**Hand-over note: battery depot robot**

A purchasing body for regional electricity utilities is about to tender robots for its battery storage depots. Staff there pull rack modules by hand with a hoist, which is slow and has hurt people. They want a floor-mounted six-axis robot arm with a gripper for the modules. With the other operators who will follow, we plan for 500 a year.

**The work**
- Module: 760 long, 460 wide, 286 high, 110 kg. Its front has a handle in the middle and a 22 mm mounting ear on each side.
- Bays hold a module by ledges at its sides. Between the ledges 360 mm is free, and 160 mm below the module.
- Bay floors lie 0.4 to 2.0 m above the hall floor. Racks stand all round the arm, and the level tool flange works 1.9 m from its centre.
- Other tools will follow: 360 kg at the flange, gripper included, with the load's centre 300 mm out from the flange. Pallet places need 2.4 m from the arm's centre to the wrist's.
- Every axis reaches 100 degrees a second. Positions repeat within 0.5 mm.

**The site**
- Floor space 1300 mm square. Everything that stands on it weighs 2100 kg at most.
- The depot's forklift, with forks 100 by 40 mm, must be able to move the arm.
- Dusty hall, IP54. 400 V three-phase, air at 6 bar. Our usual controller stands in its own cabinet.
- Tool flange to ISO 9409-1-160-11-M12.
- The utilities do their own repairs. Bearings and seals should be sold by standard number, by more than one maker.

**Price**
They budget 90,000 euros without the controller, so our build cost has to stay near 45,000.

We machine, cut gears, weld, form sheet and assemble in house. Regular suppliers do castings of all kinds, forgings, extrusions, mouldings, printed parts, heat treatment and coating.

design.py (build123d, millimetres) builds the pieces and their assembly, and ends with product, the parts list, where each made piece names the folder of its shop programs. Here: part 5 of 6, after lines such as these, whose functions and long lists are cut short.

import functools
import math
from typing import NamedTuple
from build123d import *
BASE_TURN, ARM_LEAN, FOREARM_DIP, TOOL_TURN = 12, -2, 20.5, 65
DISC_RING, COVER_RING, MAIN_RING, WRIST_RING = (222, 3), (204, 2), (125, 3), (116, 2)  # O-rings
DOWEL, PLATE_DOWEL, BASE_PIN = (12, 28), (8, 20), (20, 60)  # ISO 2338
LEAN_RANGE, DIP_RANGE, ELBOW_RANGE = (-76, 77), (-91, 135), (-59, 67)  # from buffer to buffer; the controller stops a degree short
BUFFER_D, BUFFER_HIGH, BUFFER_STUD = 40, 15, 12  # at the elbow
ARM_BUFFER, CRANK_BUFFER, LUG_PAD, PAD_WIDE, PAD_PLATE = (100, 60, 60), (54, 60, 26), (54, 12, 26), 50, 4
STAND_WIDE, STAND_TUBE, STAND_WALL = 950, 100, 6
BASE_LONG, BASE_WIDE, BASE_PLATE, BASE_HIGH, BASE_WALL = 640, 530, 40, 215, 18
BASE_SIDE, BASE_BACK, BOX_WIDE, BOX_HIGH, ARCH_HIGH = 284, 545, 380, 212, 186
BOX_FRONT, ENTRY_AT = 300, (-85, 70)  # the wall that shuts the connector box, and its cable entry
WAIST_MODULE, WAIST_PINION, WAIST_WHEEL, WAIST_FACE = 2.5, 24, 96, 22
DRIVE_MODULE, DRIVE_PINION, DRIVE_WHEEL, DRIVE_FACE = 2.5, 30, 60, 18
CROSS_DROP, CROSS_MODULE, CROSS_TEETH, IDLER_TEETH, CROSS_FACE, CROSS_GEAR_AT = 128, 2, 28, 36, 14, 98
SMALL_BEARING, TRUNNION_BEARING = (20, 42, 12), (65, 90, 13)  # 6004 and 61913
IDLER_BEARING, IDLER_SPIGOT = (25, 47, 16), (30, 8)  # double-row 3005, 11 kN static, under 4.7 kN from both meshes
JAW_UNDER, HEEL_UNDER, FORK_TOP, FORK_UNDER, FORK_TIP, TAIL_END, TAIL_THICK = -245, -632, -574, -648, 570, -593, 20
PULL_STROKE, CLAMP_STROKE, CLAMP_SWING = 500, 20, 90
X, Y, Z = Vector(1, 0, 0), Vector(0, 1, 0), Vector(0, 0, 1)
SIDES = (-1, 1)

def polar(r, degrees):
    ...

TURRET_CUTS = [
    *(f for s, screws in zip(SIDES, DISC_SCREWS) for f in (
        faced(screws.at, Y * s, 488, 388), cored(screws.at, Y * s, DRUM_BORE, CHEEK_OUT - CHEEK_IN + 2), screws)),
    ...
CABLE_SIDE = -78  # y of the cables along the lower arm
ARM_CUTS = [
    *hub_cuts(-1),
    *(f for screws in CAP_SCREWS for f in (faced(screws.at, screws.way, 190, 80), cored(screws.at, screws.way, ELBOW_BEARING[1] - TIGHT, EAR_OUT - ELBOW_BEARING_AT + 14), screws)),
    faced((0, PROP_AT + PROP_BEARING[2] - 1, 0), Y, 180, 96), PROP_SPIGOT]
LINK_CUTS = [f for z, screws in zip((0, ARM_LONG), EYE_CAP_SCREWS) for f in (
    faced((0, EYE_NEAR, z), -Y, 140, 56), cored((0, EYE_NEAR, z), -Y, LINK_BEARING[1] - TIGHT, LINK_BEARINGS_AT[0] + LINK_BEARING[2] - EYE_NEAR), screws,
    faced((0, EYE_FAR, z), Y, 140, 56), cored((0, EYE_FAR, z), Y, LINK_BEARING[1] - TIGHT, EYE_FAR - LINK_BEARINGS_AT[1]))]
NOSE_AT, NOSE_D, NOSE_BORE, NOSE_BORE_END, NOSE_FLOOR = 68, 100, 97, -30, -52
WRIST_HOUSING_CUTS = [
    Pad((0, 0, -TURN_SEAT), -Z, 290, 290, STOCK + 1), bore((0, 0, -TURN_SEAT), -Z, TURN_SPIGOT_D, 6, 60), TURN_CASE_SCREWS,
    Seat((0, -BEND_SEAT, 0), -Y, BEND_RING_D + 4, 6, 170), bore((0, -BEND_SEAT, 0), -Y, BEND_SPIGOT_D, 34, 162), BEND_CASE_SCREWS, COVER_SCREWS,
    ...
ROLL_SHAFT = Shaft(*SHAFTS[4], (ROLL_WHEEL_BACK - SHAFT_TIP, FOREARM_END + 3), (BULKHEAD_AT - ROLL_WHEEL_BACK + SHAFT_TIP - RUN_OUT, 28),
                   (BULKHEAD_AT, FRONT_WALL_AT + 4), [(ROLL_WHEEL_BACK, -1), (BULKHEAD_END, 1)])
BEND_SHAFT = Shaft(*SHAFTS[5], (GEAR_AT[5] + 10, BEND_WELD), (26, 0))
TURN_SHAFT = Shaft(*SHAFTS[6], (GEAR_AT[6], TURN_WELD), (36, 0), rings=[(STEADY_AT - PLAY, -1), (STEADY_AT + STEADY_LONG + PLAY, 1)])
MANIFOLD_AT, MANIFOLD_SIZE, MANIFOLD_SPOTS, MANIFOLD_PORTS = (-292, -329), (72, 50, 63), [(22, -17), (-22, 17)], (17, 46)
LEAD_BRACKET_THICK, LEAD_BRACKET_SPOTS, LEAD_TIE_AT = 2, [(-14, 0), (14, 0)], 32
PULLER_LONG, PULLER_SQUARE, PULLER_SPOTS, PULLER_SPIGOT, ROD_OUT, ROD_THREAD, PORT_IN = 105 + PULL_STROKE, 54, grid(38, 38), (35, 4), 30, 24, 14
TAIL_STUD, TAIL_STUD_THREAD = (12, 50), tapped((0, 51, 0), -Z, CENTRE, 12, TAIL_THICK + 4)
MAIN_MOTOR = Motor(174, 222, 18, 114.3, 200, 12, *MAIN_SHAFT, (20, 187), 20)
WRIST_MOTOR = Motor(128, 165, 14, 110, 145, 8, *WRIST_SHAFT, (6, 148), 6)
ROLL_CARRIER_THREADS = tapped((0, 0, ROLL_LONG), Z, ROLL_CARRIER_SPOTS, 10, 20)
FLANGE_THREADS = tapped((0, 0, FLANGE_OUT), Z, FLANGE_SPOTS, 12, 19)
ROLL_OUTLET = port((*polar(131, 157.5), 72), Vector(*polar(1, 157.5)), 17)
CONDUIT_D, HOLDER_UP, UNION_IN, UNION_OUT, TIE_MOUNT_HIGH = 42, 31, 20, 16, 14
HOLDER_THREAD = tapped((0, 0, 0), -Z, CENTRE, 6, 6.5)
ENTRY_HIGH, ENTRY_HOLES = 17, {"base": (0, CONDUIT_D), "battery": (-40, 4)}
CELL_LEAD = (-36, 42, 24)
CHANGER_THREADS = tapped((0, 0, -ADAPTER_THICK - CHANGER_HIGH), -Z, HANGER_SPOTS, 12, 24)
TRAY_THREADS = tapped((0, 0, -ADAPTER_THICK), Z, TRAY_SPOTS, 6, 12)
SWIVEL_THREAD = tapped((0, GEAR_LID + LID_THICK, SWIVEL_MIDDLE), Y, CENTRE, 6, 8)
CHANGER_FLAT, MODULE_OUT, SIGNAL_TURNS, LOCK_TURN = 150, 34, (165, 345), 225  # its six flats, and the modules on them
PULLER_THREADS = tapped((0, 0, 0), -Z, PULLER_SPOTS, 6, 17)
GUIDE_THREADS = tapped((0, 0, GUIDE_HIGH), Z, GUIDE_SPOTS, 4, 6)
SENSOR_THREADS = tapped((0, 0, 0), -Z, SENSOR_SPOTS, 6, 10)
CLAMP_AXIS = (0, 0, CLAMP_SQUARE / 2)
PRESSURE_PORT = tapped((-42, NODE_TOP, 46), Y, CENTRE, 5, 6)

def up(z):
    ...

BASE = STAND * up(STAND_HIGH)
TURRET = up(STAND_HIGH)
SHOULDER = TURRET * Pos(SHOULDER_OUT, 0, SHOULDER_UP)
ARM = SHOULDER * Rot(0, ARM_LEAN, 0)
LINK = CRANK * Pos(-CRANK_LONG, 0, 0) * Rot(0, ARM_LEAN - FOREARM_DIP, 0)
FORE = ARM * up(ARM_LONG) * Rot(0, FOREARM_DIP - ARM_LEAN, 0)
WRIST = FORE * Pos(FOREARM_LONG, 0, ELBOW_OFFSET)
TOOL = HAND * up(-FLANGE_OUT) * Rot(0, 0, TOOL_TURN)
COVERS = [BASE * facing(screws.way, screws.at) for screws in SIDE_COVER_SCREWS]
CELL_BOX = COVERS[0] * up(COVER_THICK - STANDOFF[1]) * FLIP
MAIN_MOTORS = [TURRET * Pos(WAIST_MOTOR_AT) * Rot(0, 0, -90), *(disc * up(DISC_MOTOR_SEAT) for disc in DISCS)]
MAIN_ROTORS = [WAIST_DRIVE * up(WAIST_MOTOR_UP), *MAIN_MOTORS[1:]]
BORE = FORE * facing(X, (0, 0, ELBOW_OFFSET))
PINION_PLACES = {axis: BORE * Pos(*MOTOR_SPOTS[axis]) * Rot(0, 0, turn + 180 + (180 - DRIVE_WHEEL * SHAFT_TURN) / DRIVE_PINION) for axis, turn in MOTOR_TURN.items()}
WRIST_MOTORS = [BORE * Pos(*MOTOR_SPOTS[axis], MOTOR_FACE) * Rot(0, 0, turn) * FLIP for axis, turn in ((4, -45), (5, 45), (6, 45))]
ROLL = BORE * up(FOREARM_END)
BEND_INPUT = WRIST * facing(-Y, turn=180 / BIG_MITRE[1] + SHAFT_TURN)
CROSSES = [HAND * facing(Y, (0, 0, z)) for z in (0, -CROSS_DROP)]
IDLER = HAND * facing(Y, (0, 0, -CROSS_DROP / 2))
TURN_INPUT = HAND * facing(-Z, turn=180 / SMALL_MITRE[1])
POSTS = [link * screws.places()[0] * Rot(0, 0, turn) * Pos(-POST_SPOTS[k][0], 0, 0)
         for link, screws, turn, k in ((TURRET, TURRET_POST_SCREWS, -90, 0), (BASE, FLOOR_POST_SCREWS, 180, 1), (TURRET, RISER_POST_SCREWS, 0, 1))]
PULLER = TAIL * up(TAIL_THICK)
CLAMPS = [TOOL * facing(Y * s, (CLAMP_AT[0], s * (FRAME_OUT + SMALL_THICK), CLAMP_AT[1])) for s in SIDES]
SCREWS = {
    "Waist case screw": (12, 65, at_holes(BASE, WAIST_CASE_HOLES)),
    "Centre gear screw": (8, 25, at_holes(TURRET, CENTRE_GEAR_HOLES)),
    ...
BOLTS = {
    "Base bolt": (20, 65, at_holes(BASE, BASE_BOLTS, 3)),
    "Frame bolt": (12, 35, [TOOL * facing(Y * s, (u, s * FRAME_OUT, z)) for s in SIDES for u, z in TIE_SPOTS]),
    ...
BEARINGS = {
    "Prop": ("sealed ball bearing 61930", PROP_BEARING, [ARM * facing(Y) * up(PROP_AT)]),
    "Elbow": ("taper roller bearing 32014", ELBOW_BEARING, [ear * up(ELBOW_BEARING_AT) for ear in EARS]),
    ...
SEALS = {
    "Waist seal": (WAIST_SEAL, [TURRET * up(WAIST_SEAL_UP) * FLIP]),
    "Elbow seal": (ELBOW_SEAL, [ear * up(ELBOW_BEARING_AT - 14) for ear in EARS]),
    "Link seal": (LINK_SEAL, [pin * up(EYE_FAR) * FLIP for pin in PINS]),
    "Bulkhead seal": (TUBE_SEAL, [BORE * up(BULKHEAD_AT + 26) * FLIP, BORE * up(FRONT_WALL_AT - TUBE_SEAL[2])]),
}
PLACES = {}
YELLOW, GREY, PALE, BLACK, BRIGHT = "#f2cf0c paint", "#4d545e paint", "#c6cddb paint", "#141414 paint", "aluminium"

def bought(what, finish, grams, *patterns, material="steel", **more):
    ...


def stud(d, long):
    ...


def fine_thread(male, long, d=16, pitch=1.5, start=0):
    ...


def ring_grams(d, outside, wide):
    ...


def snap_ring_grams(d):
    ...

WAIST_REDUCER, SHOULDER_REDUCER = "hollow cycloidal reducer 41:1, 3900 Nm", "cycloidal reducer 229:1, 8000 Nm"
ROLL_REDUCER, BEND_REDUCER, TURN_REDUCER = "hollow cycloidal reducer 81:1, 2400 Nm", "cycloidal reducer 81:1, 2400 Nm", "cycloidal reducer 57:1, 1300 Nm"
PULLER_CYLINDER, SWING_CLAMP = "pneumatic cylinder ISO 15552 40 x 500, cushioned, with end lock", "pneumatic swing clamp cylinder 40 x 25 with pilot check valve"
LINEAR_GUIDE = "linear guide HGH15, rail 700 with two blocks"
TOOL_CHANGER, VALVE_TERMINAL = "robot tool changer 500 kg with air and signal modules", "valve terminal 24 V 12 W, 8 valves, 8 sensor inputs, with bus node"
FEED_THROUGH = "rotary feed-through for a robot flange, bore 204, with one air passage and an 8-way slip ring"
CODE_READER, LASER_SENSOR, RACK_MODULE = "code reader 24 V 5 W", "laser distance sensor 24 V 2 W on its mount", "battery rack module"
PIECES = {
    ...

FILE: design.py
    "Shoulder input": bought(SHOULDER_REDUCER, "steel", 1700),
    "Roll case": bought(ROLL_REDUCER, BLACK, 14000, ROLL_OUTLET[0]),
    "Roll carrier": bought(ROLL_REDUCER, "blackened steel", 27000, ROLL_CARRIER_THREADS),
    "Roll input": bought(ROLL_REDUCER, "steel", 1000),
    "Bend case": bought(BEND_REDUCER, BLACK, 8000),
    "Bend carrier": bought(BEND_REDUCER, "steel", 13000),
    "Bend input": bought(BEND_REDUCER, "steel", 1000),
    "Turn case": bought(TURN_REDUCER, BLACK, 8500),
    "Tool flange": bought(TURN_REDUCER, "blackened steel", 13000, FLANGE_THREADS),
    "Turn input": bought(TURN_REDUCER, "steel", 400),
    "Large mitre gear": bought("carburised and lapped mitre gear, module 3, 30 teeth, splined bore 35 finished to order", "steel", 640),
    "Small mitre gear": bought("carburised and lapped mitre gear, module 3, 20 teeth, splined bore 20 finished to order", "steel", 190),
    **{f"{name} {side} ring": {"bought": what} if name == "Small" else bought(what, "steel", ring_grams(*size)) for name, (what, size, _) in BEARINGS.items() for side in ("inner", "outer")},
    **{name: bought(f"snap ring {kind} {d}", "blackened steel", snap_ring_grams(d), material="spring steel", flexible=True)
       for name, kind, d in (("Roll snap ring", "SW", ROLL_SHAFT.d), ("Bend snap ring", "SW", BEND_SHAFT.d), ("Turn snap ring", "SW", TURN_SHAFT.d), ("Bore snap ring", "SB", SMALL_BEARING[1]),
                             ("Idler snap ring", "SW", IDLER_BEARING[0]), ("Idler bore ring", "SB", IDLER_BEARING[1]))},
    **{name: bought("lip seal DIN 3760 A {} x {} x {}".format(*size), "black rubber", ring_grams(*size), material="rubber FKM") for name, (size, _) in SEALS.items()},
    **{name: bought(f"O-ring {d} x {cord}", "black rubber", math.ceil(0.003 * d * cord**2), material="rubber NBR")
       for name, (d, cord) in (("Disc ring", DISC_RING), ("Cover ring", COVER_RING), ("Main motor ring", MAIN_RING), ("Wrist motor ring", WRIST_RING))},
    "Nose cap": bought(f"sealing end cap VK {NOSE_D} x 10", "black rubber", 60, material="rubber NBR"),
    "Buffer": bought("polyurethane stop buffer 40 x 15, 92 Shore A, with M10 stud", "black rubber", 55, material="rubber PU", threads=[stud(10, BUFFER_STUD)]),
    **{name: bought(f"polyurethane buffer rail {PAD_WIDE} x {thick} on a steel plate, 92 Shore A, {long} long", "black rubber", round(long * (0.06 * thick + 1.3)), material="rubber PU")
       for name, (long, thick, _) in (("Arm buffer", ARM_BUFFER), ("Crank buffer", CRANK_BUFFER), ("Lug pad", LUG_PAD))},
    "Port plug": bought("flush screw plug M8, coated with sealant", "zinc steel", 2, threads=[stud(8, 8)]),
    "Grease plug": bought("screw plug M8 with sealing collar", "zinc steel", 5, threads=[stud(8, 8)]),
    **{name: {"bought": f"ISO4762 M{d}x{long}", "finish": "blackened steel"} for name, (d, long, _) in SCREWS.items()},
    **{name: {"bought": f"ISO4017 M{d}x{long}"} for name, (d, long, _) in BOLTS.items()},
    "Socket nut": {"bought": "ISO10511 M4"},
    "Lock nut": {"bought": "ISO7040 M6"},
    "Tail stud": bought("stop screw M{} x {} with its lock nut".format(*TAIL_STUD), "zinc steel", 52, threads=[stud(TAIL_STUD[0], TAIL_THICK)]),
    "Elbow shim": bought("laminated shim 98 x 109 x 0.5", "steel", 7),
    "Link shim": bought("laminated shim 45 x 59 x 2 in 0.05 leaves, peeled to suit", "steel", 9),
    "Large mitre shim": bought("laminated shim 35 x 41 x 0.5", "steel", 1),
    "Small mitre shim": bought("laminated shim 20 x 26 x 0.5", "steel", 1),
    "Washer": {"bought": "ISO7089 M20"},
    "Slide rail washer": {"bought": "ISO7089 M8"},
    "Toothed washer": bought("serrated lock washer DIN 6798 A 6.4", "zinc steel", 0.25, material="spring steel"),
    "Dowel": {"bought": "ISO2338 {}x{}".format(*DOWEL)},
    "Diamond pin": bought("diamond dowel pin {} x {}, hardened and ground, shank r6".format(*DOWEL), "steel", 19),
    "Plate dowel": {"bought": "ISO2338 {}x{}".format(*PLATE_DOWEL)},
    "Base pin": {"bought": "ISO2338 {}x{}".format(*BASE_PIN)},
    "Standoff": {"bought": "STANDOFF M3x10"},
    "Anchor": bought("bonded floor anchor M16 with nut and washer", "zinc steel", 110),
    "Panel socket": bought("modular heavy-duty bulkhead socket, size 24 B, 40 poles, 12 of them for 40 A", "grey paint", 340, material="aluminium"),
    "Air union": bought("push-in bulkhead Y union, 10 to twice 6", "nickel", 35, material="brass", threads=[fine_thread(True, -14)]),
    "Bus socket": bought("M12 8-pole panel feed-through", "nickel", 30, material="brass", threads=[fine_thread(True, -14)]),
    "Union nut": bought("lock nut M16 x 1.5", "nickel", 6, material="brass", threads=[fine_thread(False, 5)]),
    "Cable entry": bought("split EMC cable entry frame IP65, size 24, with conductive gasket and grommets that clamp each screen all round", "nickel", 210, material="aluminium"),
    "Air manifold": bought("air distributor block G3/8 with two blanking plugs", BRIGHT, 520, material="aluminium"),
    "Tube guard": bought("push-in cable bushing for a 90 bore", "black plastic", 22, material="PA6"),
    "Cable clamp": bought("cable clamp 42 with rubber liner and brass M6 insert", "black plastic", 40, HOLDER_THREAD, material="PA6"),
    "Cell box": bought("battery holder for 4 D cells, with leads", "black plastic", 70, material="PP"),
    "Cell lid": bought("cover with gasket, IP65, for the holder", "black plastic", 60, material="PP"),
    "Cell": bought("alkaline cell LR20 1.5 V", "zinc steel", 140),
    "Tie mount": bought("cable tie mount for an M6 screw", "white plastic", 4, material="PA6"),
    "Conduit holder": bought("holder with lid and brass M6 insert for corrugated conduit 42", "black plastic", 35, HOLDER_THREAD, material="PA6"),
    "Hose clamp": bought("cable clamp 17 with rubber liner, for an M6 screw", "black plastic", 8, material="PA6"),
    "Swivel rotor": bought(FEED_THROUGH, "black anodised aluminium", 1500, material="aluminium"),
    "Swivel stator": bought(FEED_THROUGH, "black anodised aluminium", 1200, SWIVEL_THREAD, material="aluminium"),
    "Tool changer": bought(TOOL_CHANGER, "#202226 paint", 22400, CHANGER_THREADS, TRAY_THREADS, material="aluminium"),
    "Changer module": bought(TOOL_CHANGER, "black plastic", 600, material="aluminium"),
    "Lock valve": bought(TOOL_CHANGER, "#9fb0cc paint", 400, material="aluminium"),
    "Valve terminal": bought(VALVE_TERMINAL, "#34363b paint", 1400, material="aluminium"),
    "Bus node": bought(VALVE_TERMINAL, "#b4bcc4 plastic", 600, PRESSURE_PORT, material="PA6"),
    "Valve": bought(VALVE_TERMINAL, "black plastic", 60, material="aluminium"),
    "Valve plug": bought(VALVE_TERMINAL, "white plastic", 5, material="PA6"),
    "Valve silencer": bought(VALVE_TERMINAL, "nickel", 10, material="brass"),
    "Puller barrel": bought(PULLER_CYLINDER, BRIGHT, 1600, PULLER_THREADS, material="aluminium"),
    "Puller rod": bought(PULLER_CYLINDER, "chrome", 1000, threads=[fine_thread(True, ROD_THREAD, 12, 1.25, PULLER_LONG + ROD_OUT)]),
    "Rod nut": bought("piston rod nut M12 x 1.25", "zinc steel", 8, threads=[fine_thread(False, 6, 12, 1.25)]),
    "Guide rail": bought(LINEAR_GUIDE, "steel", 1015),
    "Guide block": bought(LINEAR_GUIDE, "steel", 180, GUIDE_THREADS),
    "Clamp barrel": bought(SWING_CLAMP, BRIGHT, 850, material="aluminium"),
    "Clamp arm": bought(SWING_CLAMP, "chrome", 450),
    "Code reader": bought(CODE_READER, "black plastic", 380, SENSOR_THREADS, material="aluminium"),
    "Reader lamp": bought(CODE_READER, "#8d9096 plastic", 1, material="PC"),
    "Reader back": bought(CODE_READER, "#a9adb3 paint", 66, material="aluminium"),
    "Laser mount": bought(LASER_SENSOR, BRIGHT, 508, SENSOR_THREADS, material="aluminium"),
    "Laser sensor": bought(LASER_SENSOR, "#3f74d8 paint", 88, material="aluminium"),
    "Laser window": bought(LASER_SENSOR, "#4a0d18 plastic", 4, material="PC"),
    "Flow control": bought("one-way flow control valve, M8 to a 6 hose", "white plastic", 18, material="PA6", threads=[stud(8, 8)]),
    "Cylinder switch": bought("magnetic cylinder switch 24 V PNP with slot clamp, lead and M8 plug", "black plastic", 8, material="PA6"),
    "Pressure switch": bought("pressure switch 24 V PNP, 0 to 10 bar, M5 port, set to 5 bar", "nickel", 30, material="brass", threads=[stud(5, 5)]),
    "Module sensor": bought("diffuse photoelectric sensor 24 V PNP with lead and M8 plug", "#2f6fd0 plastic", 20, material="ABS"),
    "Battery module": bought(RACK_MODULE, "#17181b paint", 110000, prop=True),
    "Module terminal": bought(RACK_MODULE, "#5fbf86 plastic", 40, material="PA6", prop=True),
}


# ================================================================ copies by name
def every(*names):
    """Copies: "Dowel" is all of them, "Dowel-2" one, and ("Hub screw", 1, 2) the second half of them."""
    out = []
    for name in names:
        if isinstance(name, tuple):
            whole, share, shares = every(name[0]), name[1], name[2]
            out += whole[len(whole) * share // shares:len(whole) * (share + 1) // shares]
        else:
            out += [f"{name}-{k + 1}" for k in range(len(PLACES[name]))] if name in PLACES else [name]
    return out

def some(name, *numbers):
    return [f"{name}-{n}" for n in numbers]


def place_of(copy):
    name, _, number = copy.rpartition("-")
    return PLACES[name][int(number) - 1]


def point(place, at=(0, 0, 0)):
    return [round(v, 3) for v in (place * Pos(*at)).position]


def heading(place, way=Z):
    return [round(v, 6) + 0 for v in (place * Pos(way)).position - place.position]


def bearing(name, *numbers):
    return [f"{name} {side} ring-{n}" for n in numbers for side in ("inner", "outer")]


def stator(size, *numbers):
    return [f"{size} {part}-{n}" for n in numbers for part in ("motor", "stator", "brake", "coder")]


# ================================================================ what moves as one
CLAMP_NAMES = ("near clamp", "far clamp")
CHANGER_PARTS, TERMINAL_PARTS = ("Tool changer", "Changer module", "Lock valve"), ("Valve terminal", "Bus node", "Valve", "Valve plug", "Valve silencer")
READER_PARTS, LASER_PARTS, MODULE_PARTS = ("Code reader", "Reader lamp", "Reader back"), ("Laser mount", "Laser sensor", "Laser window"), ("Battery module", "Module terminal")


def bodies():
    return {
        "base": ["Base-1"],
        "turret": every("Turret", "Waist carrier", "Cable tube", "Tube guard", "Waist seal", "Turret screw", "Diamond pin-1", "Arm buffer", "Lug pad", ("Buffer screw", 0, 3), ("Buffer screw", 1, 3),
                        "Cable post", "Riser post", *some("Post screw", 1, 2, 5, 6), *some("Cable clamp", 1, 3), *some("Cable clamp screw", 1, 3),
                        *some("Tie mount", 1, 2), *some("Tie mount screw", 1, 2), "Zero mark", "Mark screw", "Fork pocket", "Pocket screw",
                        *stator("Main", 1, 2, 3), "Main motor ring", "Main motor screw", "Shoulder carrier", "Shoulder disc", "Disc ring", "Disc screw", "Carrier screw")
        + every("Grease plug")[:6],
        "centre gear": every("Waist input", "Centre gear", "Centre gear screw"),
        "J1 rotor": ["Main rotor-1", "Waist pinion-1", "Waist pinion bolt-1"],
        "J2 rotor": ["Main rotor-2", "Shoulder input-1", "Input bolt-1"],
        "J3 rotor": ["Main rotor-3", "Shoulder input-2", "Input bolt-2"],
        "lower arm": every("Lower arm", "Shoulder case-1", ("Hub screw", 0, 2), "Prop inner ring", "Cable bridge", "Bridge screw", "Elbow outer ring",
                           "Elbow seal", "Elbow shim", "Elbow cap", "Elbow cap screw", "Buffer", "Toothed washer-6", "Bond screw-6", *some("Port plug", 1, 2, 3)),
        "crank": every("Crank", "Shoulder case-2", ("Hub screw", 1, 2), "Prop outer ring", "Link pin-1", "Link shim-1", ("Pin screw", 0, 2), "End plate-1",
                       ("End plate screw", 0, 2), ("Link inner ring", 0, 2), "Port plug-4", "Crank buffer", ("Buffer screw", 2, 3)),
        "rear link": every("Rear link", "Link outer ring", "Link seal", "Eye cap", "Eye cap screw", *some("Port plug", 5, 6)),
        "forearm": every("Forearm", "Elbow shaft", "Elbow spacer", "Elbow inner ring", "Link pin-2", "Link shim-2", ("Pin screw", 1, 2), "End plate-2", ("End plate screw", 1, 2),
                         ("Link inner ring", 1, 2), "Motor plate", "Plate dowel", "Motor plate screw", *stator("Wrist", 1, 2, 3), "Wrist motor ring", "Wrist motor screw",
                         "Bulkhead outer ring", "Bulkhead seal", "Plate outer ring", "Roll case", "Roll case screw", "Grease plug-7", "Grease plug-8", "Elbow bracket", "Bracket screw",
                         "Air union-2", "Bus socket-2", "Union nut-3", "Union nut-4", "Cable finger", "Finger screw", "Conduit rail", "Rail screw", *some("Port plug", 7, 8),
                         "Lead bracket", "Lead bracket screw", "Holder screw") + every("Conduit holder")[:-1],
        "J4 rotor": ["Wrist rotor-1", "Roll pinion-1", "Pinion bolt-1"],
        "J5 rotor": ["Wrist rotor-2", "Bend pinion-1", "Pinion bolt-2"],
        "J6 rotor": ["Wrist rotor-3", "Turn pinion-1", "Pinion bolt-3"],
        "roll shaft": every("Roll shaft", "Roll wheel", "Roll snap ring", "Bulkhead inner ring", "Wheel outer ring-1", "Roll input"),
        "bend shaft": every("Bend shaft", "Bend spindle", "Bend wheel", "Wheel inner ring-1", "Wheel outer ring-2", "Neck inner ring", "Large mitre gear-1", *some("Large mitre shim", 1, 2),
                            *some("Bend snap ring", 1, 2), "Small outer ring-5", "Bore snap ring"),
        "turn shaft": every("Turn shaft", "Turn spindle", "Turn wheel", "Wheel inner ring-2", "Plate inner ring", "Steady bush", "Small inner ring-5", "Small mitre gear-1", "Small mitre shim-1",
                            *some("Turn snap ring", 1, 2, 3, 4)),
        "wrist base": every("Wrist base", "Roll carrier", "Neck screw", "Neck outer ring", "Nose cap", "Bend carrier", "Bend carrier screw", "Trunnion outer ring",
                            "Dowel-2", "Diamond pin-3", *some("Port plug", 9, 10), "Neck bracket", "Neck bracket screw", "Conduit holder-7", "Neck holder screw"),
        "bend input": ["Bend input-1", "Large mitre gear-2", "Large mitre shim-3", "Bend snap ring-3"],
        "wrist housing": every("Wrist housing", "Bend case", "Bend case screw", "Wrist cover", "Cover ring", "Cover screw", "Trunnion", "Trunnion screw", "Trunnion inner ring",
                               "Idler pin", "Idler screw", "Idler inner ring", "Idler snap ring", "Gear lid", "Lid screw", "Turn case", "Turn case screw", "Port plug-11",
                               "Hose clamp", "Hose clamp screw", "Swivel stay", "Swivel stay screw", "Swivel stator")
        + every("Small outer ring")[:4] + every("Grease plug")[8:],
        **{name: every(f"Cross shaft-{k + 1}", f"Cross gear-{k + 1}", f"Small mitre gear-{k + 2}", *some("Small inner ring", 2 * k + 1, 2 * k + 2),
                       *some("Small mitre shim", k + 2, k + 5), *some("Turn snap ring", 2 * k + 5, 2 * k + 6))
           for k, name in enumerate(("upper cross shaft", "lower cross shaft"))},
        "idler": every("Idler gear", "Idler outer ring", "Idler bore ring"),
        "turn input": ["Turn input-1", "Small mitre gear-4", "Small mitre shim-4", "Turn snap ring-9"],
        "gripper": every("Tool flange", "Dowel-1", *some("Diamond pin", 2, 4, 5), "Tool adapter", "Hose tray", "Tray screw", "Swivel rotor", *CHANGER_PARTS, "Changer screw",
                         "Roof plate", "Hanger screw", "Roof screw", "Side frame", "Doubler", "Rib", "Tie bar", "Frame bolt", "Rib bolt", "Stay bar", "Stay bolt",
                         "Frame spacer", "Spacer bolt", "Wing", "Wing screw", "Slide rail", "Slide rail washer", "Slide rail screw", "Guide block", "Guide block screw",
                         "Valve plate", "Back screw", *TERMINAL_PARTS, "Valve screw", "Tail plate", "Tail screw", "Tail guard", "Guard screw", "Flow control", "Puller barrel", "Puller screw",
                         "Clamp plate", "Clamp plate screw", "Clamp barrel", "Clamp screw", "Pillar", "Pillar screw", "Sensor shelf", "Shelf screw", *READER_PARTS,
                         *LASER_PARTS, "Sensor screw", "Cylinder switch", "Pressure switch", "Module sensor", "Module sensor screw", *some("Tie mount", 3, 4, 5),
                         *some("Tie mount screw", 3, 4, 5), "Tine liner", "Liner bolt", "Tail stud"),
        "puller": every("Sled", "Keel", "Sled screw", "Guide rail", "Guide rail screw", "Rod lug", "Lug screw", "Puller rod", "Rod nut", "Hook", "Hook screw", *MODULE_PARTS),
        **{name: [arm] for name, arm in zip(CLAMP_NAMES, every("Clamp arm"))},
    }


def joins():
    legs = [(k + 1, (k - 1) % 4 + 1) for k in range(4)]
    welds = [(f"{piece}-{n}", f"Leg-{leg}") for n, other in legs for piece in ("Beam", "Brace") for leg in (n, other)]  # MAG fillets
    corners = dict(enumerate(["Corner plate-1", "Left corner plate-2", "Corner plate-2", "Left corner plate-1"], 1))
    welds += [(piece, f"Leg-{n}") for n, _ in legs for piece in (f"Foot-{n}", corners[n])]
    welds += [(f"Beam-{n}", corners[leg]) for n, other in legs for leg in (n, other)]
    welds += [("Bend shaft-1", "Bend spindle-1"), ("Turn shaft-1", "Turn spindle-1")]  # friction welds, their flash taken off
    seats = {  # the shaft and the housing of each bearing
        "Prop": [("Lower arm-1",)], "Elbow": [("Elbow shaft-1", "Lower arm-1")] * 2,
        "Link": [(f"Link pin-{n}", "Rear link-1") for n in (1, 1, 2, 2)], "Bulkhead": [("Roll shaft-1", "Forearm-1")],
        "Wheel": [("Bend wheel-1", "Roll wheel-1"), ("Turn wheel-1", "Bend wheel-1")], "Plate": [("Turn wheel-1", "Motor plate-1")],
        "Neck": [("Bend spindle-1", "Wrist base-1")] * 2, "Trunnion": [("Trunnion-1", "Wrist base-1")],
        "Small": [(f"Cross shaft-{n}", f"Trunnion-{n}") for n in (1, 1, 2, 2)] + [("Turn spindle-1", "Large mitre gear-1")], "Idler": [("Idler pin-1", "Idler gear-1")]}
    presses = [pair for name, pairs in seats.items() for k, mates in enumerate(pairs) for pair in zip(bearing(name, k + 1), mates)]
    presses += [("Waist seal-1", "Turret-1"), ("Nose cap-1", "Wrist base-1"), ("Elbow shaft-1", "Forearm-1")]
    presses += zip(every("Link pin", "Base pin", "Dowel"), every("Crank", "Forearm", "Corner plate", "Roof plate", "Wrist base"))  # the link pins go in chilled
    presses += zip(every("Diamond pin"), every("Waist carrier", "Roof plate", "Wrist base", *["Tool adapter"] * 2))
    presses += zip(every("Main rotor", "Wrist rotor"), every("Waist pinion", "Shoulder input", "Roll pinion", "Bend pinion", "Turn pinion"))
    for name, host in (("Elbow seal", "Lower arm-1"), ("Link seal", "Rear link-1"), ("Bulkhead seal", "Forearm-1"), ("Plate dowel", "Forearm-1"), ("Tube guard", "Cable tube-1"),
                       (("Standoff", 0, 2), "Connector panel-1"), (("Standoff", 1, 2), "Battery cover-1")):
        presses += [(copy, host) for copy in every(name)]
    snaps = [*((cell, "Cell box-1") for cell in every("Cell")), ("Idler snap ring-1", "Idler pin-1"), ("Idler bore ring-1", "Idler gear-1")]
    snaps += zip(every("Roll snap ring", "Bend snap ring", "Bore snap ring", "Turn snap ring"),
                 every(*["Roll shaft"] * 2, *["Bend spindle"] * 2, "Bend input", "Large mitre gear-1", *["Turn shaft"] * 2, *["Turn spindle"] * 2,
                       *some("Cross shaft", 1, 1, 2, 2), "Turn input"))
    return [*([*pair, "weld"] for pair in welds), *([*pair, "press"] for pair in presses), *([*pair, "snap"] for pair in snaps),
            ["Cable tube-1", "Waist carrier-1", "glue"],  # anaerobic retaining compound, which also seals it
            *([switch, barrel, "clamp"] for k, barrel in enumerate(every("Puller barrel", "Clamp barrel")) for switch in every(("Cylinder switch", k, 3))),
            ["Battery module-1", "Sled-1", "rests"]]


# ================================================================ axes and gearing
def hinge(name, parent, body, place, way, span=None):
    return {"name": name, "type": "hinge", "on": parent, "moves": body, "at": point(place), "axis": heading(place, way), **({"range": span} if span else {})}


def clamps_at(swing):
    return dict.fromkeys(CLAMP_NAMES, swing)


def gripper_joints():
    """A cam in each clamp swings its arm up as it lifts off the module's ear; then the sled is free."""
    clamps = [{"name": name, "type": "screw", "on": "gripper", "moves": name, "at": point(place, CLAMP_AXIS), "axis": heading(place, X * -s),
               "pitch": -s * CLAMP_STROKE * 360 / CLAMP_SWING, "range": [0, CLAMP_SWING]} for name, place, s in zip(CLAMP_NAMES, CLAMPS, SIDES)]
    return [*clamps, {"name": "puller", "type": "slide", "on": "gripper", "moves": "puller", "at": point(PULLER), "axis": heading(PULLER), "range": [0, PULL_STROKE],
                      "after": clamps_at(CLAMP_SWING)}]


SPANS = {"J2": [lean - ARM_LEAN for lean in LEAN_RANGE], "J3": [FOREARM_DIP - dip for dip in DIP_RANGE[::-1]], "elbow": [FOREARM_DIP - ARM_LEAN + angle for angle in ELBOW_RANGE]}


def stops():
    meetings = {"J2": [("Lower arm-1", buffer) for buffer in every("Arm buffer")], "J3": zip(every("Crank buffer"), every("Lug pad")[::-1]),
                "elbow": [("Rear link-1", buffer) for buffer in every("Buffer")]}
    rows = [(joint, at, *pair) for joint, pairs in meetings.items() for at, pair in zip(SPANS[joint], pairs)]
    rows += [("puller", at, "Puller rod-1", "Puller barrel-1") for at in (0, PULL_STROKE)]
    for n, name in enumerate(CLAMP_NAMES, 1):
        rows += [(name, 0, f"Clamp arm-{n}", "Battery module-1"), (name, CLAMP_SWING, f"Clamp arm-{n}", f"Clamp barrel-{n}")]
    return [{"joint": joint, "at": at, "between": pair} for joint, at, *pair in rows]


def joints():
    spins = [("centre gear", "turret", TURRET), *((f"J{k + 1} rotor", "turret", place) for k, place in enumerate(MAIN_ROTORS)),
             *((f"J{axis} rotor", "forearm", place) for axis, place in PINION_PLACES.items()),
             ("roll shaft", "forearm", BORE), ("bend shaft", "wrist base", BORE), ("turn shaft", "forearm", BORE), ("bend input", "wrist base", BEND_INPUT),
             ("upper cross shaft", "wrist housing", CROSSES[0]), ("idler", "wrist housing", IDLER), ("lower cross shaft", "wrist housing", CROSSES[1]),
             ("turn input", "wrist housing", TURN_INPUT)]
    bent_down = 90 - FOREARM_DIP
    # J3 is the crank's angle, and so the forearm's to the floor: the elbow's less J2
    return [
        hinge("J1", "base", "turret", TURRET * up(BASE_HIGH), Z, [BASE_TURN - 185, BASE_TURN + 185]),
        hinge("J2", "turret", "lower arm", SHOULDER, Y, SPANS["J2"]),
        hinge("J3", "turret", "crank", SHOULDER, -Y, SPANS["J3"]),
        hinge("elbow", "lower arm", "forearm", FORE, -Y, SPANS["elbow"]),
        hinge("link foot", "crank", "rear link", LINK, Y, SPANS["elbow"]),
        # Past J5 = 165 the gripper clears the conduit rail only with J4 rolled aside; the cell's collision zones see to that
        hinge("J4", "forearm", "wrist base", ROLL, Z, [-360, 360]),
        hinge("J5", "wrist base", "wrist housing", WRIST, -Y, [bent_down - 125, bent_down + 125]),
        hinge("J6", "wrist housing", "gripper", TOOL, -Z, [-360, 360]),
        *(hinge(body, parent, body, place, Z) for body, parent, place in spins),
        *gripper_joints()]


def couples():
    # The wrist is a differential: J4 also turns the trains of J5 and J6, and J5 that of J6. Each train is given for its own axis alone
    units = [("centre gear", "J1", 40, "Waist input-1", "Waist carrier-1"), ("J2 rotor", "J2", 228, "Shoulder input-1", "Shoulder case-1"),
             ("J3 rotor", "J3", 228, "Shoulder input-2", "Shoulder case-2"), ("roll shaft", "J4", 81, "Roll input-1", "Roll carrier-1"),
             ("bend input", "J5", -80, "Bend input-1", "Bend case-1"), ("turn input", "J6", 57, "Turn input-1", "Tool flange-1")]
    spur_ratio = -DRIVE_WHEEL / DRIVE_PINION
    meshes = [("J1 rotor", "centre gear", -WAIST_WHEEL / WAIST_PINION, "Waist pinion-1", "Centre gear-1"),
              ("J4 rotor", "roll shaft", spur_ratio, "Roll pinion-1", "Roll wheel-1"),
              ("bend shaft", "bend input", 1, "Large mitre gear-1", "Large mitre gear-2"), ("J5 rotor", "bend shaft", spur_ratio, "Bend pinion-1", "Bend wheel-1"),
              ("lower cross shaft", "turn input", -1, "Small mitre gear-3", "Small mitre gear-4"),
              ("idler", "lower cross shaft", -CROSS_TEETH / IDLER_TEETH, "Idler gear-1", "Cross gear-2"),
              ("upper cross shaft", "idler", -IDLER_TEETH / CROSS_TEETH, "Cross gear-1", "Idler gear-1"),
              ("turn shaft", "upper cross shaft", 1, "Small mitre gear-1", "Small mitre gear-2"), ("J6 rotor", "turn shaft", spur_ratio, "Turn pinion-1", "Turn wheel-1")]
    return [{"follows": row[0], "drive": row[1], "ratio": row[2], "between": list(row[3:]), **({"unit": True} if row in units else {})} for row in units + meshes]


def drives():
    """Rated and peak torque: the motor's stall and peak torque through the gearing at 85%, or the reducer's (2.5 times rated for starts and stops) where that is less.

     At full reach with 360 kg, J2 holds 8000 Nm and J3 7200 (8600 at the allowed wrist moment):
    35 and 38 Nm at the motors, since the gearing loses nothing at rest. The speeds are top speeds; at rated torque the motors keep up a third to a half of them."""
    axes = [("Main", 1, 3900, 9750, 110), ("Main", 2, 7700, 20000, 105), ("Main", 3, 7700, 20000, 100),
            ("Wrist", 1, 2330, 5800, 110), ("Wrist", 2, 2330, 5800, 110), ("Wrist", 3, 1280, 3200, 180)]
    # The third motor stands on the turret and bends the elbow through crank and link, past the shoulder: to keep the elbow's angle it turns with J2.
    coupled = {3: {"joint": "elbow", "with": "J2"}, 5: {"with": "J4"}, 6: {"with": "J5"}}  # J6's motor turns with J4 as well
    servos = [{"joint": f"J{k + 1}", "by": [f"{size} stator-{n}", f"{size} rotor-{n}"], "rated": rated, "peak": peak, "speed": speed, "brake": True, **coupled.get(k + 1, {})}
              for k, (size, n, rated, peak, speed) in enumerate(axes)]
    cylinders = [("puller", "Puller barrel-1", "Puller rod-1", 630, 250)]  # pulling, at 6 bar
    cylinders += [(name, f"Clamp barrel-{n}", f"Clamp arm-{n}", 8, 450) for n, name in enumerate(CLAMP_NAMES, 1)]  # the same 630 N, on a cam of 80 lead
    return servos + [{"joint": joint, "by": [barrel, piston], "rated": force, "peak": force, "speed": speed} for joint, barrel, piston, force, speed in cylinders]


# ================================================================ order of assembly
def put(*names, way=Z, travel=100):
    """One step; way is in the first copy's own axes."""
    names = every(*names)
    return [{"put": names, "from": heading(place_of(names[0]), way), "travel": travel}]


def each(*names, way=Z, travel=100):
    """Copies that each come in along their own axis: one step for those that lie alike."""
    ways = {}
    for copy in every(*names):
        ways.setdefault(tuple(heading(place_of(copy), way)), []).append(copy)
    return [{"put": alike, "from": list(w), "travel": travel} for w, alike in ways.items()]


def drive_in(*names, clear=2):
    return [step for name in names for step in each(name, travel={**SCREWS, **BOLTS}[every(name)[0].rpartition("-")[0]][1] + clear)]


def reach_in(name, lift, then):
    """Copies that come in from the side, and then along their axis."""
    names = every(name)
    return [{"put": names, "path": [heading(place_of(names[0]), Z * lift), heading(place_of(names[0]), then)]}]


def aside(name, steps, way=Z, travel=100):
    """A group that is built on the bench, and then fitted along its first copy's axes."""
    return [{"group": name, "steps": steps}, {"put": [f"@{name}"], "from": heading(place_of(steps[0]["put"][0]), way), "travel": travel}]


def fit_motor(size, n, pinion, bolt, way, travel):
    """A motor gets its pinion on the bench, and goes in onto its O-ring."""
    axis = n + 3 * (size == "Wrist")
    bench = put(*stator(size, n), f"{size} rotor-{n}") + put(pinion, way=way) + drive_in(bolt, clear=30)
    return put(f"{size} motor ring-{n}", way=-Z, travel=20) + aside(f"J{axis} motor", bench, travel=travel) + drive_in((f"{size} motor screw", n - 1, 3))


def fit_post(name, n):
    return aside(name.lower(), put(name) + put(f"Cable clamp-{n}") + drive_in(f"Cable clamp screw-{n}")) + drive_in(("Post screw", n - 1, 3))


def fit_mitre(size, n, shim, snap_ring):
    return put(f"{size} mitre shim-{shim}", way=-Z) + put(f"{size} mitre gear-{n}", way=-Z) + [{**put(f"{size} mitre gear-{n}", way=-Z)[0], "put": [snap_ring]}]


def wrist_order():
    """The wrist is built and its meshes are shimmed on the bench. Its two shafts then slide into their wheels."""
    turn = put("Turn shaft") + put("Turn spindle") + [step for name in ("Turn snap ring-2", "Steady bush", "Turn snap ring-1") for step in put(name, way=-Z, travel=750)]
    turn += put("Turn snap ring-3") + put(*bearing("Small", 5))
    shafts = put("Bend shaft") + put("Bend spindle") + put(*bearing("Neck", 1)) + fit_mitre("Large", 1, 2, "Bend snap ring-2")
    shafts += aside("turn shaft", turn, travel=1450) + put("Bore snap ring", way=-Z) + fit_mitre("Small", 1, 1, "Turn snap ring-4")
    steps = put("Wrist base") + each(*some("Port plug", 9, 10), travel=25) + aside("wrist shafts", shafts, travel=1550) + put("Nose cap", travel=40)
    for names in (bearing("Neck", 2), ["Large mitre shim-1"], ["Bend snap ring-1"]):
        steps += put(*names, way=-Z, travel=1150)
    steps += put(*bearing("Trunnion", 1)) + put("Wrist housing", way=-Z, travel=250) + put("Dowel-2", "Diamond pin-3", travel=30)
    steps += aside("bend reducer", put("Bend case", "Bend carrier", "Bend input") + fit_mitre("Large", 2, 3, "Bend snap ring-3")) + drive_in("Bend carrier screw", "Bend case screw")
    steps += aside("wrist cover", put("Wrist cover") + put("Cover ring", way=-Z)) + drive_in("Cover screw")
    for k, n in enumerate((1, 2)):
        cartridge = put(f"Trunnion-{n}") + put(*bearing("Small", 2 * k + 1), way=-Z) + put(*bearing("Small", 2 * n)) + put(f"Cross shaft-{n}", travel=130)
        cartridge += fit_mitre("Small", n + 1, n + 1, f"Turn snap ring-{2 * k + 5}") + put(f"Cross gear-{n}") + put(f"Small mitre shim-{k + 5}") + put(f"Turn snap ring-{2 * k + 6}")
        steps += aside(f"cartridge {n}", cartridge, travel=120) + drive_in(("Trunnion screw", k, 2))
    idler = put("Idler gear") + put(*bearing("Idler", 1), way=-Z) + put("Idler bore ring", way=-Z) + put("Idler pin", way=-Z) + put("Idler snap ring")
    steps += aside("idler", idler) + drive_in("Idler screw") + put("Gear lid", way=-Z) + drive_in("Lid screw")
    return steps + aside("turn reducer", put("Turn case", "Tool flange", "Turn input") + fit_mitre("Small", 4, 4, "Turn snap ring-9")) + drive_in("Turn case screw")


def gripper_order():
    changer = put(*CHANGER_PARTS) + put("Hose tray") + put("Swivel rotor", "Swivel stator") + drive_in("Tray screw")
    changer += aside("adapter", put("Tool adapter") + each(*some("Diamond pin", 4, 5), travel=30))
    steps = aside("changer", changer, way=-Z) + drive_in("Changer screw") + put("Swivel stay", way=-Z, travel=30) + drive_in("Swivel stay screw")
    frame = put("Roof plate") + put("Pillar", "Dowel-1", "Diamond pin-2") + drive_in("Pillar screw")
    for k, (n, outward) in enumerate(((1, Z), (2, -Z))):
        half = put(f"Rib-{n}") + put(f"Tine liner-{n}", way=-outward) + drive_in(("Liner bolt", k, 2))
        half += put(f"Tail guard-{n}", way=-outward) + drive_in(("Guard screw", k, 2))
        half += put(("Tie bar", k, 2), f"Stay bar-{n}") + drive_in(("Rib bolt", k, 2)) + put(f"Doubler-{n}", way=outward) + drive_in(("Stay bolt", k, 2))
        half += put(f"Wing-{n}", way=-outward, travel=30) + drive_in(("Wing screw", k, 2))
        half += put(f"Slide rail-{n}") + put(("Slide rail washer", k, 2), travel=30) + drive_in(("Slide rail screw", k, 2), clear=120)
        half += put(("Frame spacer", k, 2)) + put(f"Side frame-{n}", way=outward) + drive_in(("Frame bolt", k, 2), ("Spacer bolt", k, 2))
        half += put(f"Clamp plate-{n}", way=outward) + drive_in(("Clamp plate screw", k, 2))
        frame += aside(f"gripper half {n}", half, way=-Y)
    frame += drive_in("Roof screw") + aside("sensors", put("Sensor shelf") + put(*READER_PARTS) + put(*LASER_PARTS) + drive_in("Sensor screw")) + drive_in("Shelf screw")
    steps += aside("gripper frame", frame, way=-Z, travel=250) + reach_in("Hanger screw", 150, X * 500)
    puller = put("Tail plate") + put("Puller barrel", "Puller rod") + drive_in("Puller screw") + put(("Cylinder switch", 0, 3), way=X, travel=PULLER_LONG) + put("Tail stud")
    steps += aside("puller", puller, way=-Y, travel=150) + drive_in("Tail screw") + put("Flow control", travel=20)
    sled = put("Sled") + put("Keel", way=-Z) + drive_in("Sled screw") + put("Rod lug", way=-Y) + drive_in("Lug screw") + put("Hook", way=Y) + drive_in("Hook screw")
    sled += each("Guide rail") + drive_in("Guide rail screw") + put("Guide block", way=X, travel=220) + put(*MODULE_PARTS)
    steps += aside("sled", sled, way=X, travel=750) + drive_in("Guide block screw") + put("Rod nut", travel=20)
    for k, n in enumerate((1, 2)):
        steps += put(f"Clamp barrel-{n}", f"Clamp arm-{n}") + drive_in(("Clamp screw", k, 2), clear=15) + put(("Cylinder switch", n, 3), way=-X, travel=160)
    steps += put("Module sensor", *some("Tie mount", 3, 4, 5), travel=30) + drive_in("Module sensor screw", *some("Tie mount screw", 3, 4, 5))
    return steps + put("Valve plate") + drive_in("Back screw") + put(*TERMINAL_PARTS) + drive_in("Valve screw") + put("Pressure switch", travel=20)


def order():
    steps = [{"put": every("Foot")}] + put("Leg") + each("Brace", "Beam", way=X, travel=120) + put("Corner plate", "Left corner plate") + put("Anchor", "Base pin", travel=50)
    steps += put("Base") + put("Washer", travel=30) + drive_in("Base bolt") + reach_in("Cable entry", 20, Vector(85, -30, 240)) + drive_in("Entry screw")
    steps += fit_post("Floor post", 2) + put("Air manifold") + drive_in("Manifold screw")

    steps += put("Waist case", "Waist carrier", "Waist input") + drive_in("Waist case screw")
    steps += aside("cable tube", put("Cable tube") + each("Tube guard", travel=30), travel=220)
    steps += put("Centre gear") + drive_in("Centre gear screw") + put("Diamond pin-1", travel=30)
    turret = put("Turret") + put("Waist seal") + each("Arm buffer", "Lug pad", travel=30) + drive_in(("Buffer screw", 0, 3), ("Buffer screw", 1, 3), clear=60)
    steps += aside("turret", turret + put("Zero mark", travel=30) + drive_in("Mark screw"), travel=150) + drive_in("Turret screw")
    steps += fit_post("Cable post", 1) + fit_post("Riser post", 3)
    steps += fit_motor("Main", 1, "Waist pinion-1", "Waist pinion bolt", -Z, 140)
    steps += each("Fork pocket", way=X) + drive_in("Pocket screw") + each(*some("Tie mount", 1, 2)) + drive_in(*some("Tie mount screw", 1, 2))

    crank = put("Crank") + each("Port plug-4", "Crank buffer", travel=25) + drive_in(("Buffer screw", 2, 3), clear=60)
    arm = put("Lower arm") + each("Buffer", *some("Port plug", 1, 2, 3), "Toothed washer-6", travel=25) + drive_in("Bond screw-6")
    steps += aside("arm and crank", arm + put(*bearing("Prop", 1)) + aside("crank", crank, way=Y), travel=550)
    for k, n in enumerate((1, 2)):
        steps += put(f"Shoulder case-{n}", f"Shoulder carrier-{n}", travel=200) + drive_in(("Hub screw", k, 2))
        steps += aside(f"disc {n}", put(f"Shoulder disc-{n}") + put(f"Disc ring-{n}", way=-Z)) + drive_in(("Disc screw", k, 2), ("Carrier screw", k, 2))
        steps += fit_motor("Main", n + 1, f"Shoulder input-{n}", f"Input bolt-{n}", -Z, 210)

    steps += put("Forearm", travel=300) + put("Elbow shaft", travel=450) + each("Elbow spacer") + each("Elbow seal")
    steps += put(*bearing("Elbow", 1)) + put(*bearing("Elbow", 2)) + each("Elbow shim") + each("Elbow cap") + drive_in("Elbow cap screw")
    eyes = [step for n in (1, 2, 3, 4) for step in put(*bearing("Link", n), way=-Z if n % 2 else Z)]
    steps += aside("rear link", put("Rear link") + eyes + each("Link seal", way=-Z) + each(*some("Port plug", 5, 6), travel=25), way=-X, travel=200)
    steps += put("Link pin", travel=190) + drive_in("Pin screw") + put("Link shim", way=-Z, travel=40) + put("End plate", way=-Z, travel=40) + drive_in("End plate screw")
    steps += put("Eye cap", travel=30) + drive_in("Eye cap screw")

    steps += put("Bulkhead seal-1", way=Z, travel=130) + put("Bulkhead seal-2", travel=60) + put("Roll case", "Roll carrier", "Roll input") + drive_in("Roll case screw")
    wheels = put("Roll shaft")
    for names in (["Roll snap ring-2"], bearing("Bulkhead", 1), ["Roll wheel"], ["Roll snap ring-1"]):
        wheels += put(*names, way=-Z)
    # Each wheel gets the bearing on its nose under the press. The wheel that takes the outer ring is warmed to 80 C, so no force passes the balls.
    turn_wheel = put("Turn wheel") + put(*bearing("Wheel", 2)) + put(*bearing("Plate", 1), way=-Z)
    wheels += aside("bend wheel", put("Bend wheel") + put(*bearing("Wheel", 1)) + aside("turn wheel", turn_wheel, way=-Z), way=-Z)
    steps += aside("wheels", wheels, way=-Z, travel=1150) + put("Plate dowel", travel=30) + put("Motor plate", way=-Z, travel=30) + drive_in("Motor plate screw")
    steps += put("Cable finger") + drive_in("Finger screw")
    for k, pinion in enumerate(("Roll pinion", "Bend pinion", "Turn pinion")):
        steps += fit_motor("Wrist", k + 1, pinion, f"Pinion bolt-{k + 1}", Z, 110)
    steps += each("Lead bracket", travel=30) + drive_in("Lead bracket screw")

    steps += aside("wrist", wrist_order(), way=X, travel=1200) + [step for k in range(4) for step in reach_in(("Neck screw", k, 4), 60, Vector(*polar(200, 45 + 90 * k)))]
    steps += each("Grease plug", *some("Port plug", 7, 8, 11), travel=25)

    panel = put("Connector panel") + each(("Standoff", 0, 2), way=-Z) + put("Panel socket") + put("Toothed washer-7") + drive_in("Socket screw", "Earth screw") + put("Socket nut")
    panel += put("Air union-1", "Bus socket-1") + put("Union nut-1", "Union nut-2")
    panel += put("Lock nut", travel=20) + put("Coder board") + drive_in("Board screw")
    cells = put("Battery cover") + each(("Standoff", 1, 2), way=-Z) + put("Cell box") + put("Cell") + put("Cell lid") + drive_in("Cell box screw")
    steps += put("Cable bridge", travel=30) + drive_in("Bridge screw") + each(*every("Toothed washer")[:5], travel=10) + drive_in(*every("Bond screw")[:5])
    bracket = put("Elbow bracket") + put("Air union-2", "Bus socket-2") + put("Union nut-3", "Union nut-4") + put("Conduit holder-1", "Conduit holder-2") + drive_in("Holder screw-1", "Holder screw-2")
    steps += aside("elbow bracket", bracket) + drive_in("Bracket screw")
    steps += aside("battery cover", cells) + put("Side cover") + drive_in("Side cover screw")
    steps += aside("connector panel", panel, travel=280) + drive_in("Panel screw")
    rail = put("Conduit rail") + each(*every("Conduit holder")[2:6]) + drive_in(*every("Holder screw")[2:6])
    steps += aside("conduit rail", rail) + drive_in("Rail screw")
    steps += aside("neck bracket", put("Neck bracket") + put("Conduit holder-7") + drive_in("Neck holder screw")) + drive_in("Neck bracket screw")
    return steps + put("Hose clamp") + drive_in("Hose clamp screw") + gripper_order()


# ================================================================ wiring
# The controller stands in a cabinet of its own, with the six servo amplifiers, the brake unit and the stop circuit that cuts them.
#   400 V three-phase, 18 A to each main motor and 10 A to each wrist motor at rated torque, with earth: Panel socket-1, three screened cores and an earth core to each motor.
#   90 V, 0.5 A to each brake, which springs shut without it: Panel socket-1, a screened pair to each motor.
#   5 V, 1.2 A, and a data pair for each coder: Panel socket-2, the coder board, one screened cable to each coder.
#   6 V from four D cells keeps the coders' count while the controller is off: the cell box, the board's fuse and diode.
#   24 V, 1 A and the field bus for valves and sensors: Bus socket-1, Bus socket-2 at the elbow, the conduit, the feed-through at J6, the tool changer.
#   Air at 6 bar for the three cylinders: Air union-1, two thin hoses that bear the twist, Air union-2 at the elbow, the conduit, the feed-through, the tool changer, the valve terminal.
#   Six cylinder switches, the pressure switch and the module sensor: the valve terminal's eight inputs. The sled moves only with both clamps open,
#   and the arm swings only with the sled home, the clamps shut and the pressure there.
#   Protective earth: Panel socket-1 to the base, and from there to the connector panel, the lower arm and the pedestal.
#   Screens: clamped all round in the cable entry and in the motors' and coders' plugs; the signal screens also end on the board, and so on the panel.
MOTORS = dict(zip(range(1, 7), [*(("Main", k + 1, MAIN_MOTOR, p) for k, p in enumerate(MAIN_MOTORS)), *(("Wrist", k + 1, WRIST_MOTOR, p) for k, p in enumerate(WRIST_MOTORS))]))
AIR_HOSE, THIN_HOSE = {"kind": "blue PU hose 10x7", "d": 10}, {"kind": "blue PU hose 6x4", "d": 6}
BUS_CABLE = {"kind": "green 4x2x0.25 screened robot cable", "d": 6.5, "amps": 1}
EARTH_WIRE = "6 mm2 green-yellow flex"


def end(copy, by, at, out=Z, **more):
    """A plug or terminal on a copy, in that copy's own axes."""
    return {"on": copy, "by": by, "at": point(place_of(copy), at), "out": heading(place_of(copy), out), **more}


def tie(copy, at, along):
    return {"tie": copy, "at": point(place_of(copy), at), "along": heading(place_of(copy), along)}


def through(copy, at, along):
    return {"by": copy, "at": point(place_of(copy), at), "along": heading(place_of(copy), along)}


def taped(copy, at, along):
    return {**through(copy, at, along), "by": "tape", "on": copy}


def entry(name):
    return {name: through("Cable entry-1", (ENTRY_HOLES[name][0], 0, ENTRY_HIGH / 2), -Z)}


def led(place, *points):
    return [point(place, at) for at in points]


def earth(copy, out):
    return end(copy, "ring M6", (0, 0, 0), out, row=heading(place_of(copy)))


def motor_cables(axis):
    """Thin single cores and pairs, which bear J1's twist. The M23 plug's third contact is its leading earth."""
    size, _, _, _ = MOTORS[axis]
    mm2, d, amps = (4, 5.8, 18) if size == "Main" else (1.5, 4.7, 10)
    power = [*((f"1x{mm2} screened PTFE", d, [(f"{phase}{axis}", pin, colour, amps)]) for phase, pin, colour in (("U", 1, "brown"), ("V", 2, "black"), ("W", 6, "grey"))),
             (f"1x{mm2} PTFE", d - 0.5, [("PE", 3, "green-yellow", 0)]), ("2x0.5 screened", 5.5, [(f"BRAKE{axis}+", 4, "red", 0.5), (f"BRAKE{axis}-", 5, "white", 0.5)])]
    signal = [("+5V", "red", 0.2), ("0V", "black", 0.2), ("BACKUP", "orange", 0.01), (f"D{axis}A", "white", 0.01), (f"D{axis}B", "blue", 0.01), ("SCREEN", "grey", 0)]
    return [*({"kind": f"{kind} robot cable", "d": across, "from": "power", "to": f"motor {axis}",
               "cores": [[net, str(6 * (axis - 1) + pin), str(pin), colour, a] for net, pin, colour, a in cores]} for kind, across, cores in power),
            {"kind": "3x2x0.25 screened twisted pair robot cable", "d": 5.8, "from": f"board {axis}", "to": f"coder {axis}",
             "cores": [[net, str(k + 1), str(k + 1), colour, a] for k, (net, colour, a) in enumerate(signal)]}]


def arm_harness():
    """From the connector box up through the waist's tube, round the shoulder, through the lower arm and round the elbow. Inside

    Between two clamps the cables rise loose along J1's axis, and twist by 300 degrees a metre at the most. Nothing moves on the base's floor.
    """
    ends = {"power": {**end("Panel socket-1", "heavy-duty 40", (0, 0, -12), -Z, drawn="Panel socket-1", amps=40, mm2=6, keyed="coding pins"), "on": "Connector panel-1"},
            "earth": earth("Bond screw-2", -Y), "earth out": earth("Bond screw-1", -X), "arm earth": earth("Bond screw-6", -Y),
            **{f"{name} {n}": end(f"{piece}-{n}", by, (0, 0, -UNION_IN), -Z) for n in (1, 2) for name, piece, by in (("air", "Air union", "fitting"), ("bus", "Bus socket", "M12 8"))}}
    holds = {**entry("base"), **{name: through(clamp, (0, 0, HOLDER_UP), X) for name, clamp in zip(("turret", "floor", "riser"), every("Cable clamp"))},
             "arm foot": tie("Cable bridge-1", (0, 0, 21), -Y), "arm head": tie("Cable bridge-2", (0, 0, 21), -Y), "forearm": tie("Cable finger-1", (28, 0, 40), Z),
             **{f"cheek {n}": tie(f"Tie mount-{n}", (0, 0, TIE_MOUNT_HIGH + 11), X) for n in (1, 2)}}
    middle = -(BASE_BACK + BOX_FRONT) / 2
    runs = [{"via": ["power", 335, "base"], "cover": "ties"}, ["power", 285, *led(BASE, (middle, 85, 130), (-BOX_FRONT - 30, 70, 165)), "earth"],
            ["earth out", 215, *led(BASE, (-BOX_FRONT - 40, -20, 110), (-BOX_FRONT - 80, -65, 90)), "base"], ["arm foot", 160, *led(ARM, (-108, -45, 235)), "arm earth"],
            ["air 1", 330, *led(BASE, (middle, -60, 160)), "base"], ["bus 1", 300, *led(BASE, (middle + 10, -20, 140)), "base"],
            {"via": ["base", 365, *led(BASE, (-190, -55, 56), (-75, -10, 42)), "floor"], "cover": "ties"}, ["floor", 652, *led(TURRET, (-4, -12, 360)), "riser"],
            {"via": ["riser", 530, *led(TURRET, (-15, -120, 815), (0, -180, 755), (5, -175, 640), (35, -100, 560)), "turret"], "cover": "ties"},
            ["turret", 715, *led(SHOULDER, (-70, CABLE_SIDE, -270), (-50, CABLE_SIDE, -170), (-125, CABLE_SIDE, 0)), "arm foot"],
            {"via": ["arm foot", 575, *led(ARM, (-85, CABLE_SIDE, 320), (-58, CABLE_SIDE, 460), (-85, CABLE_SIDE, 595)), "arm head"], "cover": "ties"},
            ["arm head", 670, *led(ARM, (-125, -100, 900)), *led(FORE, (-130, -80, 20), (-190, -40, 78)), "forearm"],
            ["forearm", 295, *led(FORE, (-365, -70, 80), (-320, -120, 50)), "air 2"], ["forearm", 262, *led(FORE, (-348, -76, 85), (-340, -108, 25), (-300, -118, -8)), "bus 2"],
            {"via": ["turret", 455, *led(TURRET, (190, -140, 535), (140, -287, 530), (145, -335, 580)), "cheek 1"], "cover": "sleeve"},
            {"via": ["turret", 790, *led(TURRET, (190, -70, 460), (178, 30, 385), (170, 165, 400), (135, 200, 510), (135, 287, 535), (155, 330, 590)), "cheek 2"], "cover": "sleeve"}]
    # for each axis: the last hold, the lengths to motor and coder, the way the angled plugs lead off, and the way there
    between_motors = (-310, -12, 165)
    branches = {1: ("turret", (1020, 1090), (-Z, -Z), led(TURRET, (205, -130, 505), (130, -185, 425), (-30, -160, 385), (-170, -60, 385), (-215, 80, 430))),
                2: ("cheek 1", (306, 415), (-Z, -Z), led(TURRET, (235, -350, 678), (300, -400, 705))),
                3: ("cheek 2", (306, 415), (-Z, -Z), led(TURRET, (235, 350, 678), (300, 400, 705)))}
    # The wrist motors' leads rise between the motors, and come over the edge of each one's upper face.
    for axis, side, longs in ((4, -1, (445, 385)), (5, -1, (410, 335)), (6, 1, (435, 355))):
        place = MOTORS[axis][3]
        branches[axis] = ("forearm", longs, (-Z, X * side), led(FORE, between_motors) + led(place, (80 * side, -10, 45)))
        holds[f"bracket {axis}"] = tie(f"Lead bracket-{axis - 3}", (side * (LEAD_TIE_AT + 4), 0, LEAD_BRACKET_THICK + 3), Y)
    for axis, (size, n, motor, place) in MOTORS.items():
        hold, (to_motor, to_coder), lead_offs, way = branches[axis]
        for part, by, socket, lead_off in zip(("motor", "coder"), ("M23 6", "M12 8"), (motor.power_socket, motor.coder_socket), lead_offs):
            ends[f"{part} {axis}"] = end(f"{size} {part}-{n}", by, socket, -Y, exit=heading(place, lead_off), keyed="each lead reaches only its own motor")
        ends[f"board {axis}"] = {"board": "Coder board-1", "ref": f"J{axis}", "keyed": "numbered sleeves"}
        runs += [[f"board {axis}", 312, *led(BASE, (middle + 10, -15, 140)), "base"], {"via": [hold, to_motor, *way, f"motor {axis}"], "cover": "sleeve"},
                 [hold, to_coder, *way, *[f"bracket {axis}", 115] * (size == "Wrist"), f"coder {axis}"]]
    return {"name": "Arm harness", "after": "@elbow bracket", "ends": ends, "holds": holds, "runs": runs,
            "wires": [["PE", "power.37", "earth.1", EARTH_WIRE], ["PE", "earth out.1", "arm earth.1", EARTH_WIRE]],
            "cables": [*(cable for axis in MOTORS for cable in motor_cables(axis)), *[{**THIN_HOSE, "from": "air 1", "to": "air 2"}] * 2, {**BUS_CABLE, "from": "bus 1", "to": "bus 2"}]}


def base_harnesses():
    nets = [("+5V", "red 0.5 mm2", 1.2), ("0V", "black 0.5 mm2", 1.2), *((f"D{axis}{wire}", colour, 0.01) for axis in MOTORS for wire, colour in zip("AB", ("white", "blue"))),
            ("SCREEN", "grey", 0)]
    straps = {"Panel bond": (earth("Earth screw-1", Y), earth("Bond screw-3", -Y), 345, [(-500, 0, 110), (-420, 60, 165), (-330, 110, 165)]),
              "Pedestal bond": (earth("Bond screw-4", Y), earth("Bond screw-5", -X), 135, [(-190, 295, 35), (-205, 320, 12)])}
    port = lambda z: end("Air manifold-1", "fitting", (-MANIFOLD_SIZE[0] / 2, -10, z), -X)
    supply = {"by": "open", "at": point(BASE, (-STAND_WIDE / 2 - 30, -365, 8)), "out": heading(BASE, X)}
    hoses = {"Supply hose": (port(MANIFOLD_PORTS[0]), supply, 185, []),
             "Panel hose": (port(MANIFOLD_PORTS[1]), end("Air union-1", "fitting", (0, 0, UNION_OUT), exit=heading(BASE, -Y)), 430, [(-500, -310, 70), (-580, -215, 125)])}
    socket = {**end("Panel socket-2", "heavy-duty 40", (0, 0, -12), -Z, drawn="Panel socket-2", amps=16, keyed="coding pins"), "on": "Connector panel-1"}
    return [{"name": "Signal link", "after": "Board screw-1", "ends": {"socket": socket, "board": {"board": "Coder board-1", "ref": "J7"}},
             "runs": [["socket", 270, *led(BASE, (85 - BASE_BACK, 45, 80), (85 - BASE_BACK, -45, 85)), "board"]],
             "cables": [{"kind": "8x2x0.14 screened twisted pair cable", "d": 7.5, "from": "socket", "to": "board",
                         "cores": [[net, str(k + 1), str(k + 1), colour, amps] for k, (net, colour, amps) in enumerate(nets)]}]},
            *({"name": name, "after": "Bracket screw-1", "ends": {"a": a, "b": b}, "runs": [["a", long, *led(BASE, *way), "b"]], "wires": [["PE", "a.1", "b.1", EARTH_WIRE]]}
              for name, (a, b, long, way) in straps.items()),
            *({"name": name, "ends": {"a": a, "b": b}, "runs": [["a", long, *led(BASE, *way), "b"]], "cables": [{**AIR_HOSE, "from": "a", "to": "b"}]}
              for name, (a, b, long, way) in hoses.items()),
            {"name": "Battery lead", "after": "Bracket screw-1", "ends": {"cells": end("Cell box-1", "lead", CELL_LEAD, row=heading(CELL_BOX, X), pitch=3), "board": {"board": "Coder board-1", "ref": "J8"}},
             "holds": entry("battery"),
             "runs": [{"via": ["cells", 400, *led(BASE, (-90, -195, 100), (-190, -140, 120)), "battery", 290, *led(BASE, (-410, -125, 160)), "board"], "cover": "sleeve"}],
             "wires": [["+6V", "cells.1", "board.1", "AWG22 red", 0.06], ["0V", "cells.2", "board.2", "AWG22 black", 0.06]]}]


def changer_port(n, side, z, by, **more):
    return end(f"Changer module-{n}", by, (MODULE_OUT, side, z), X, **more)
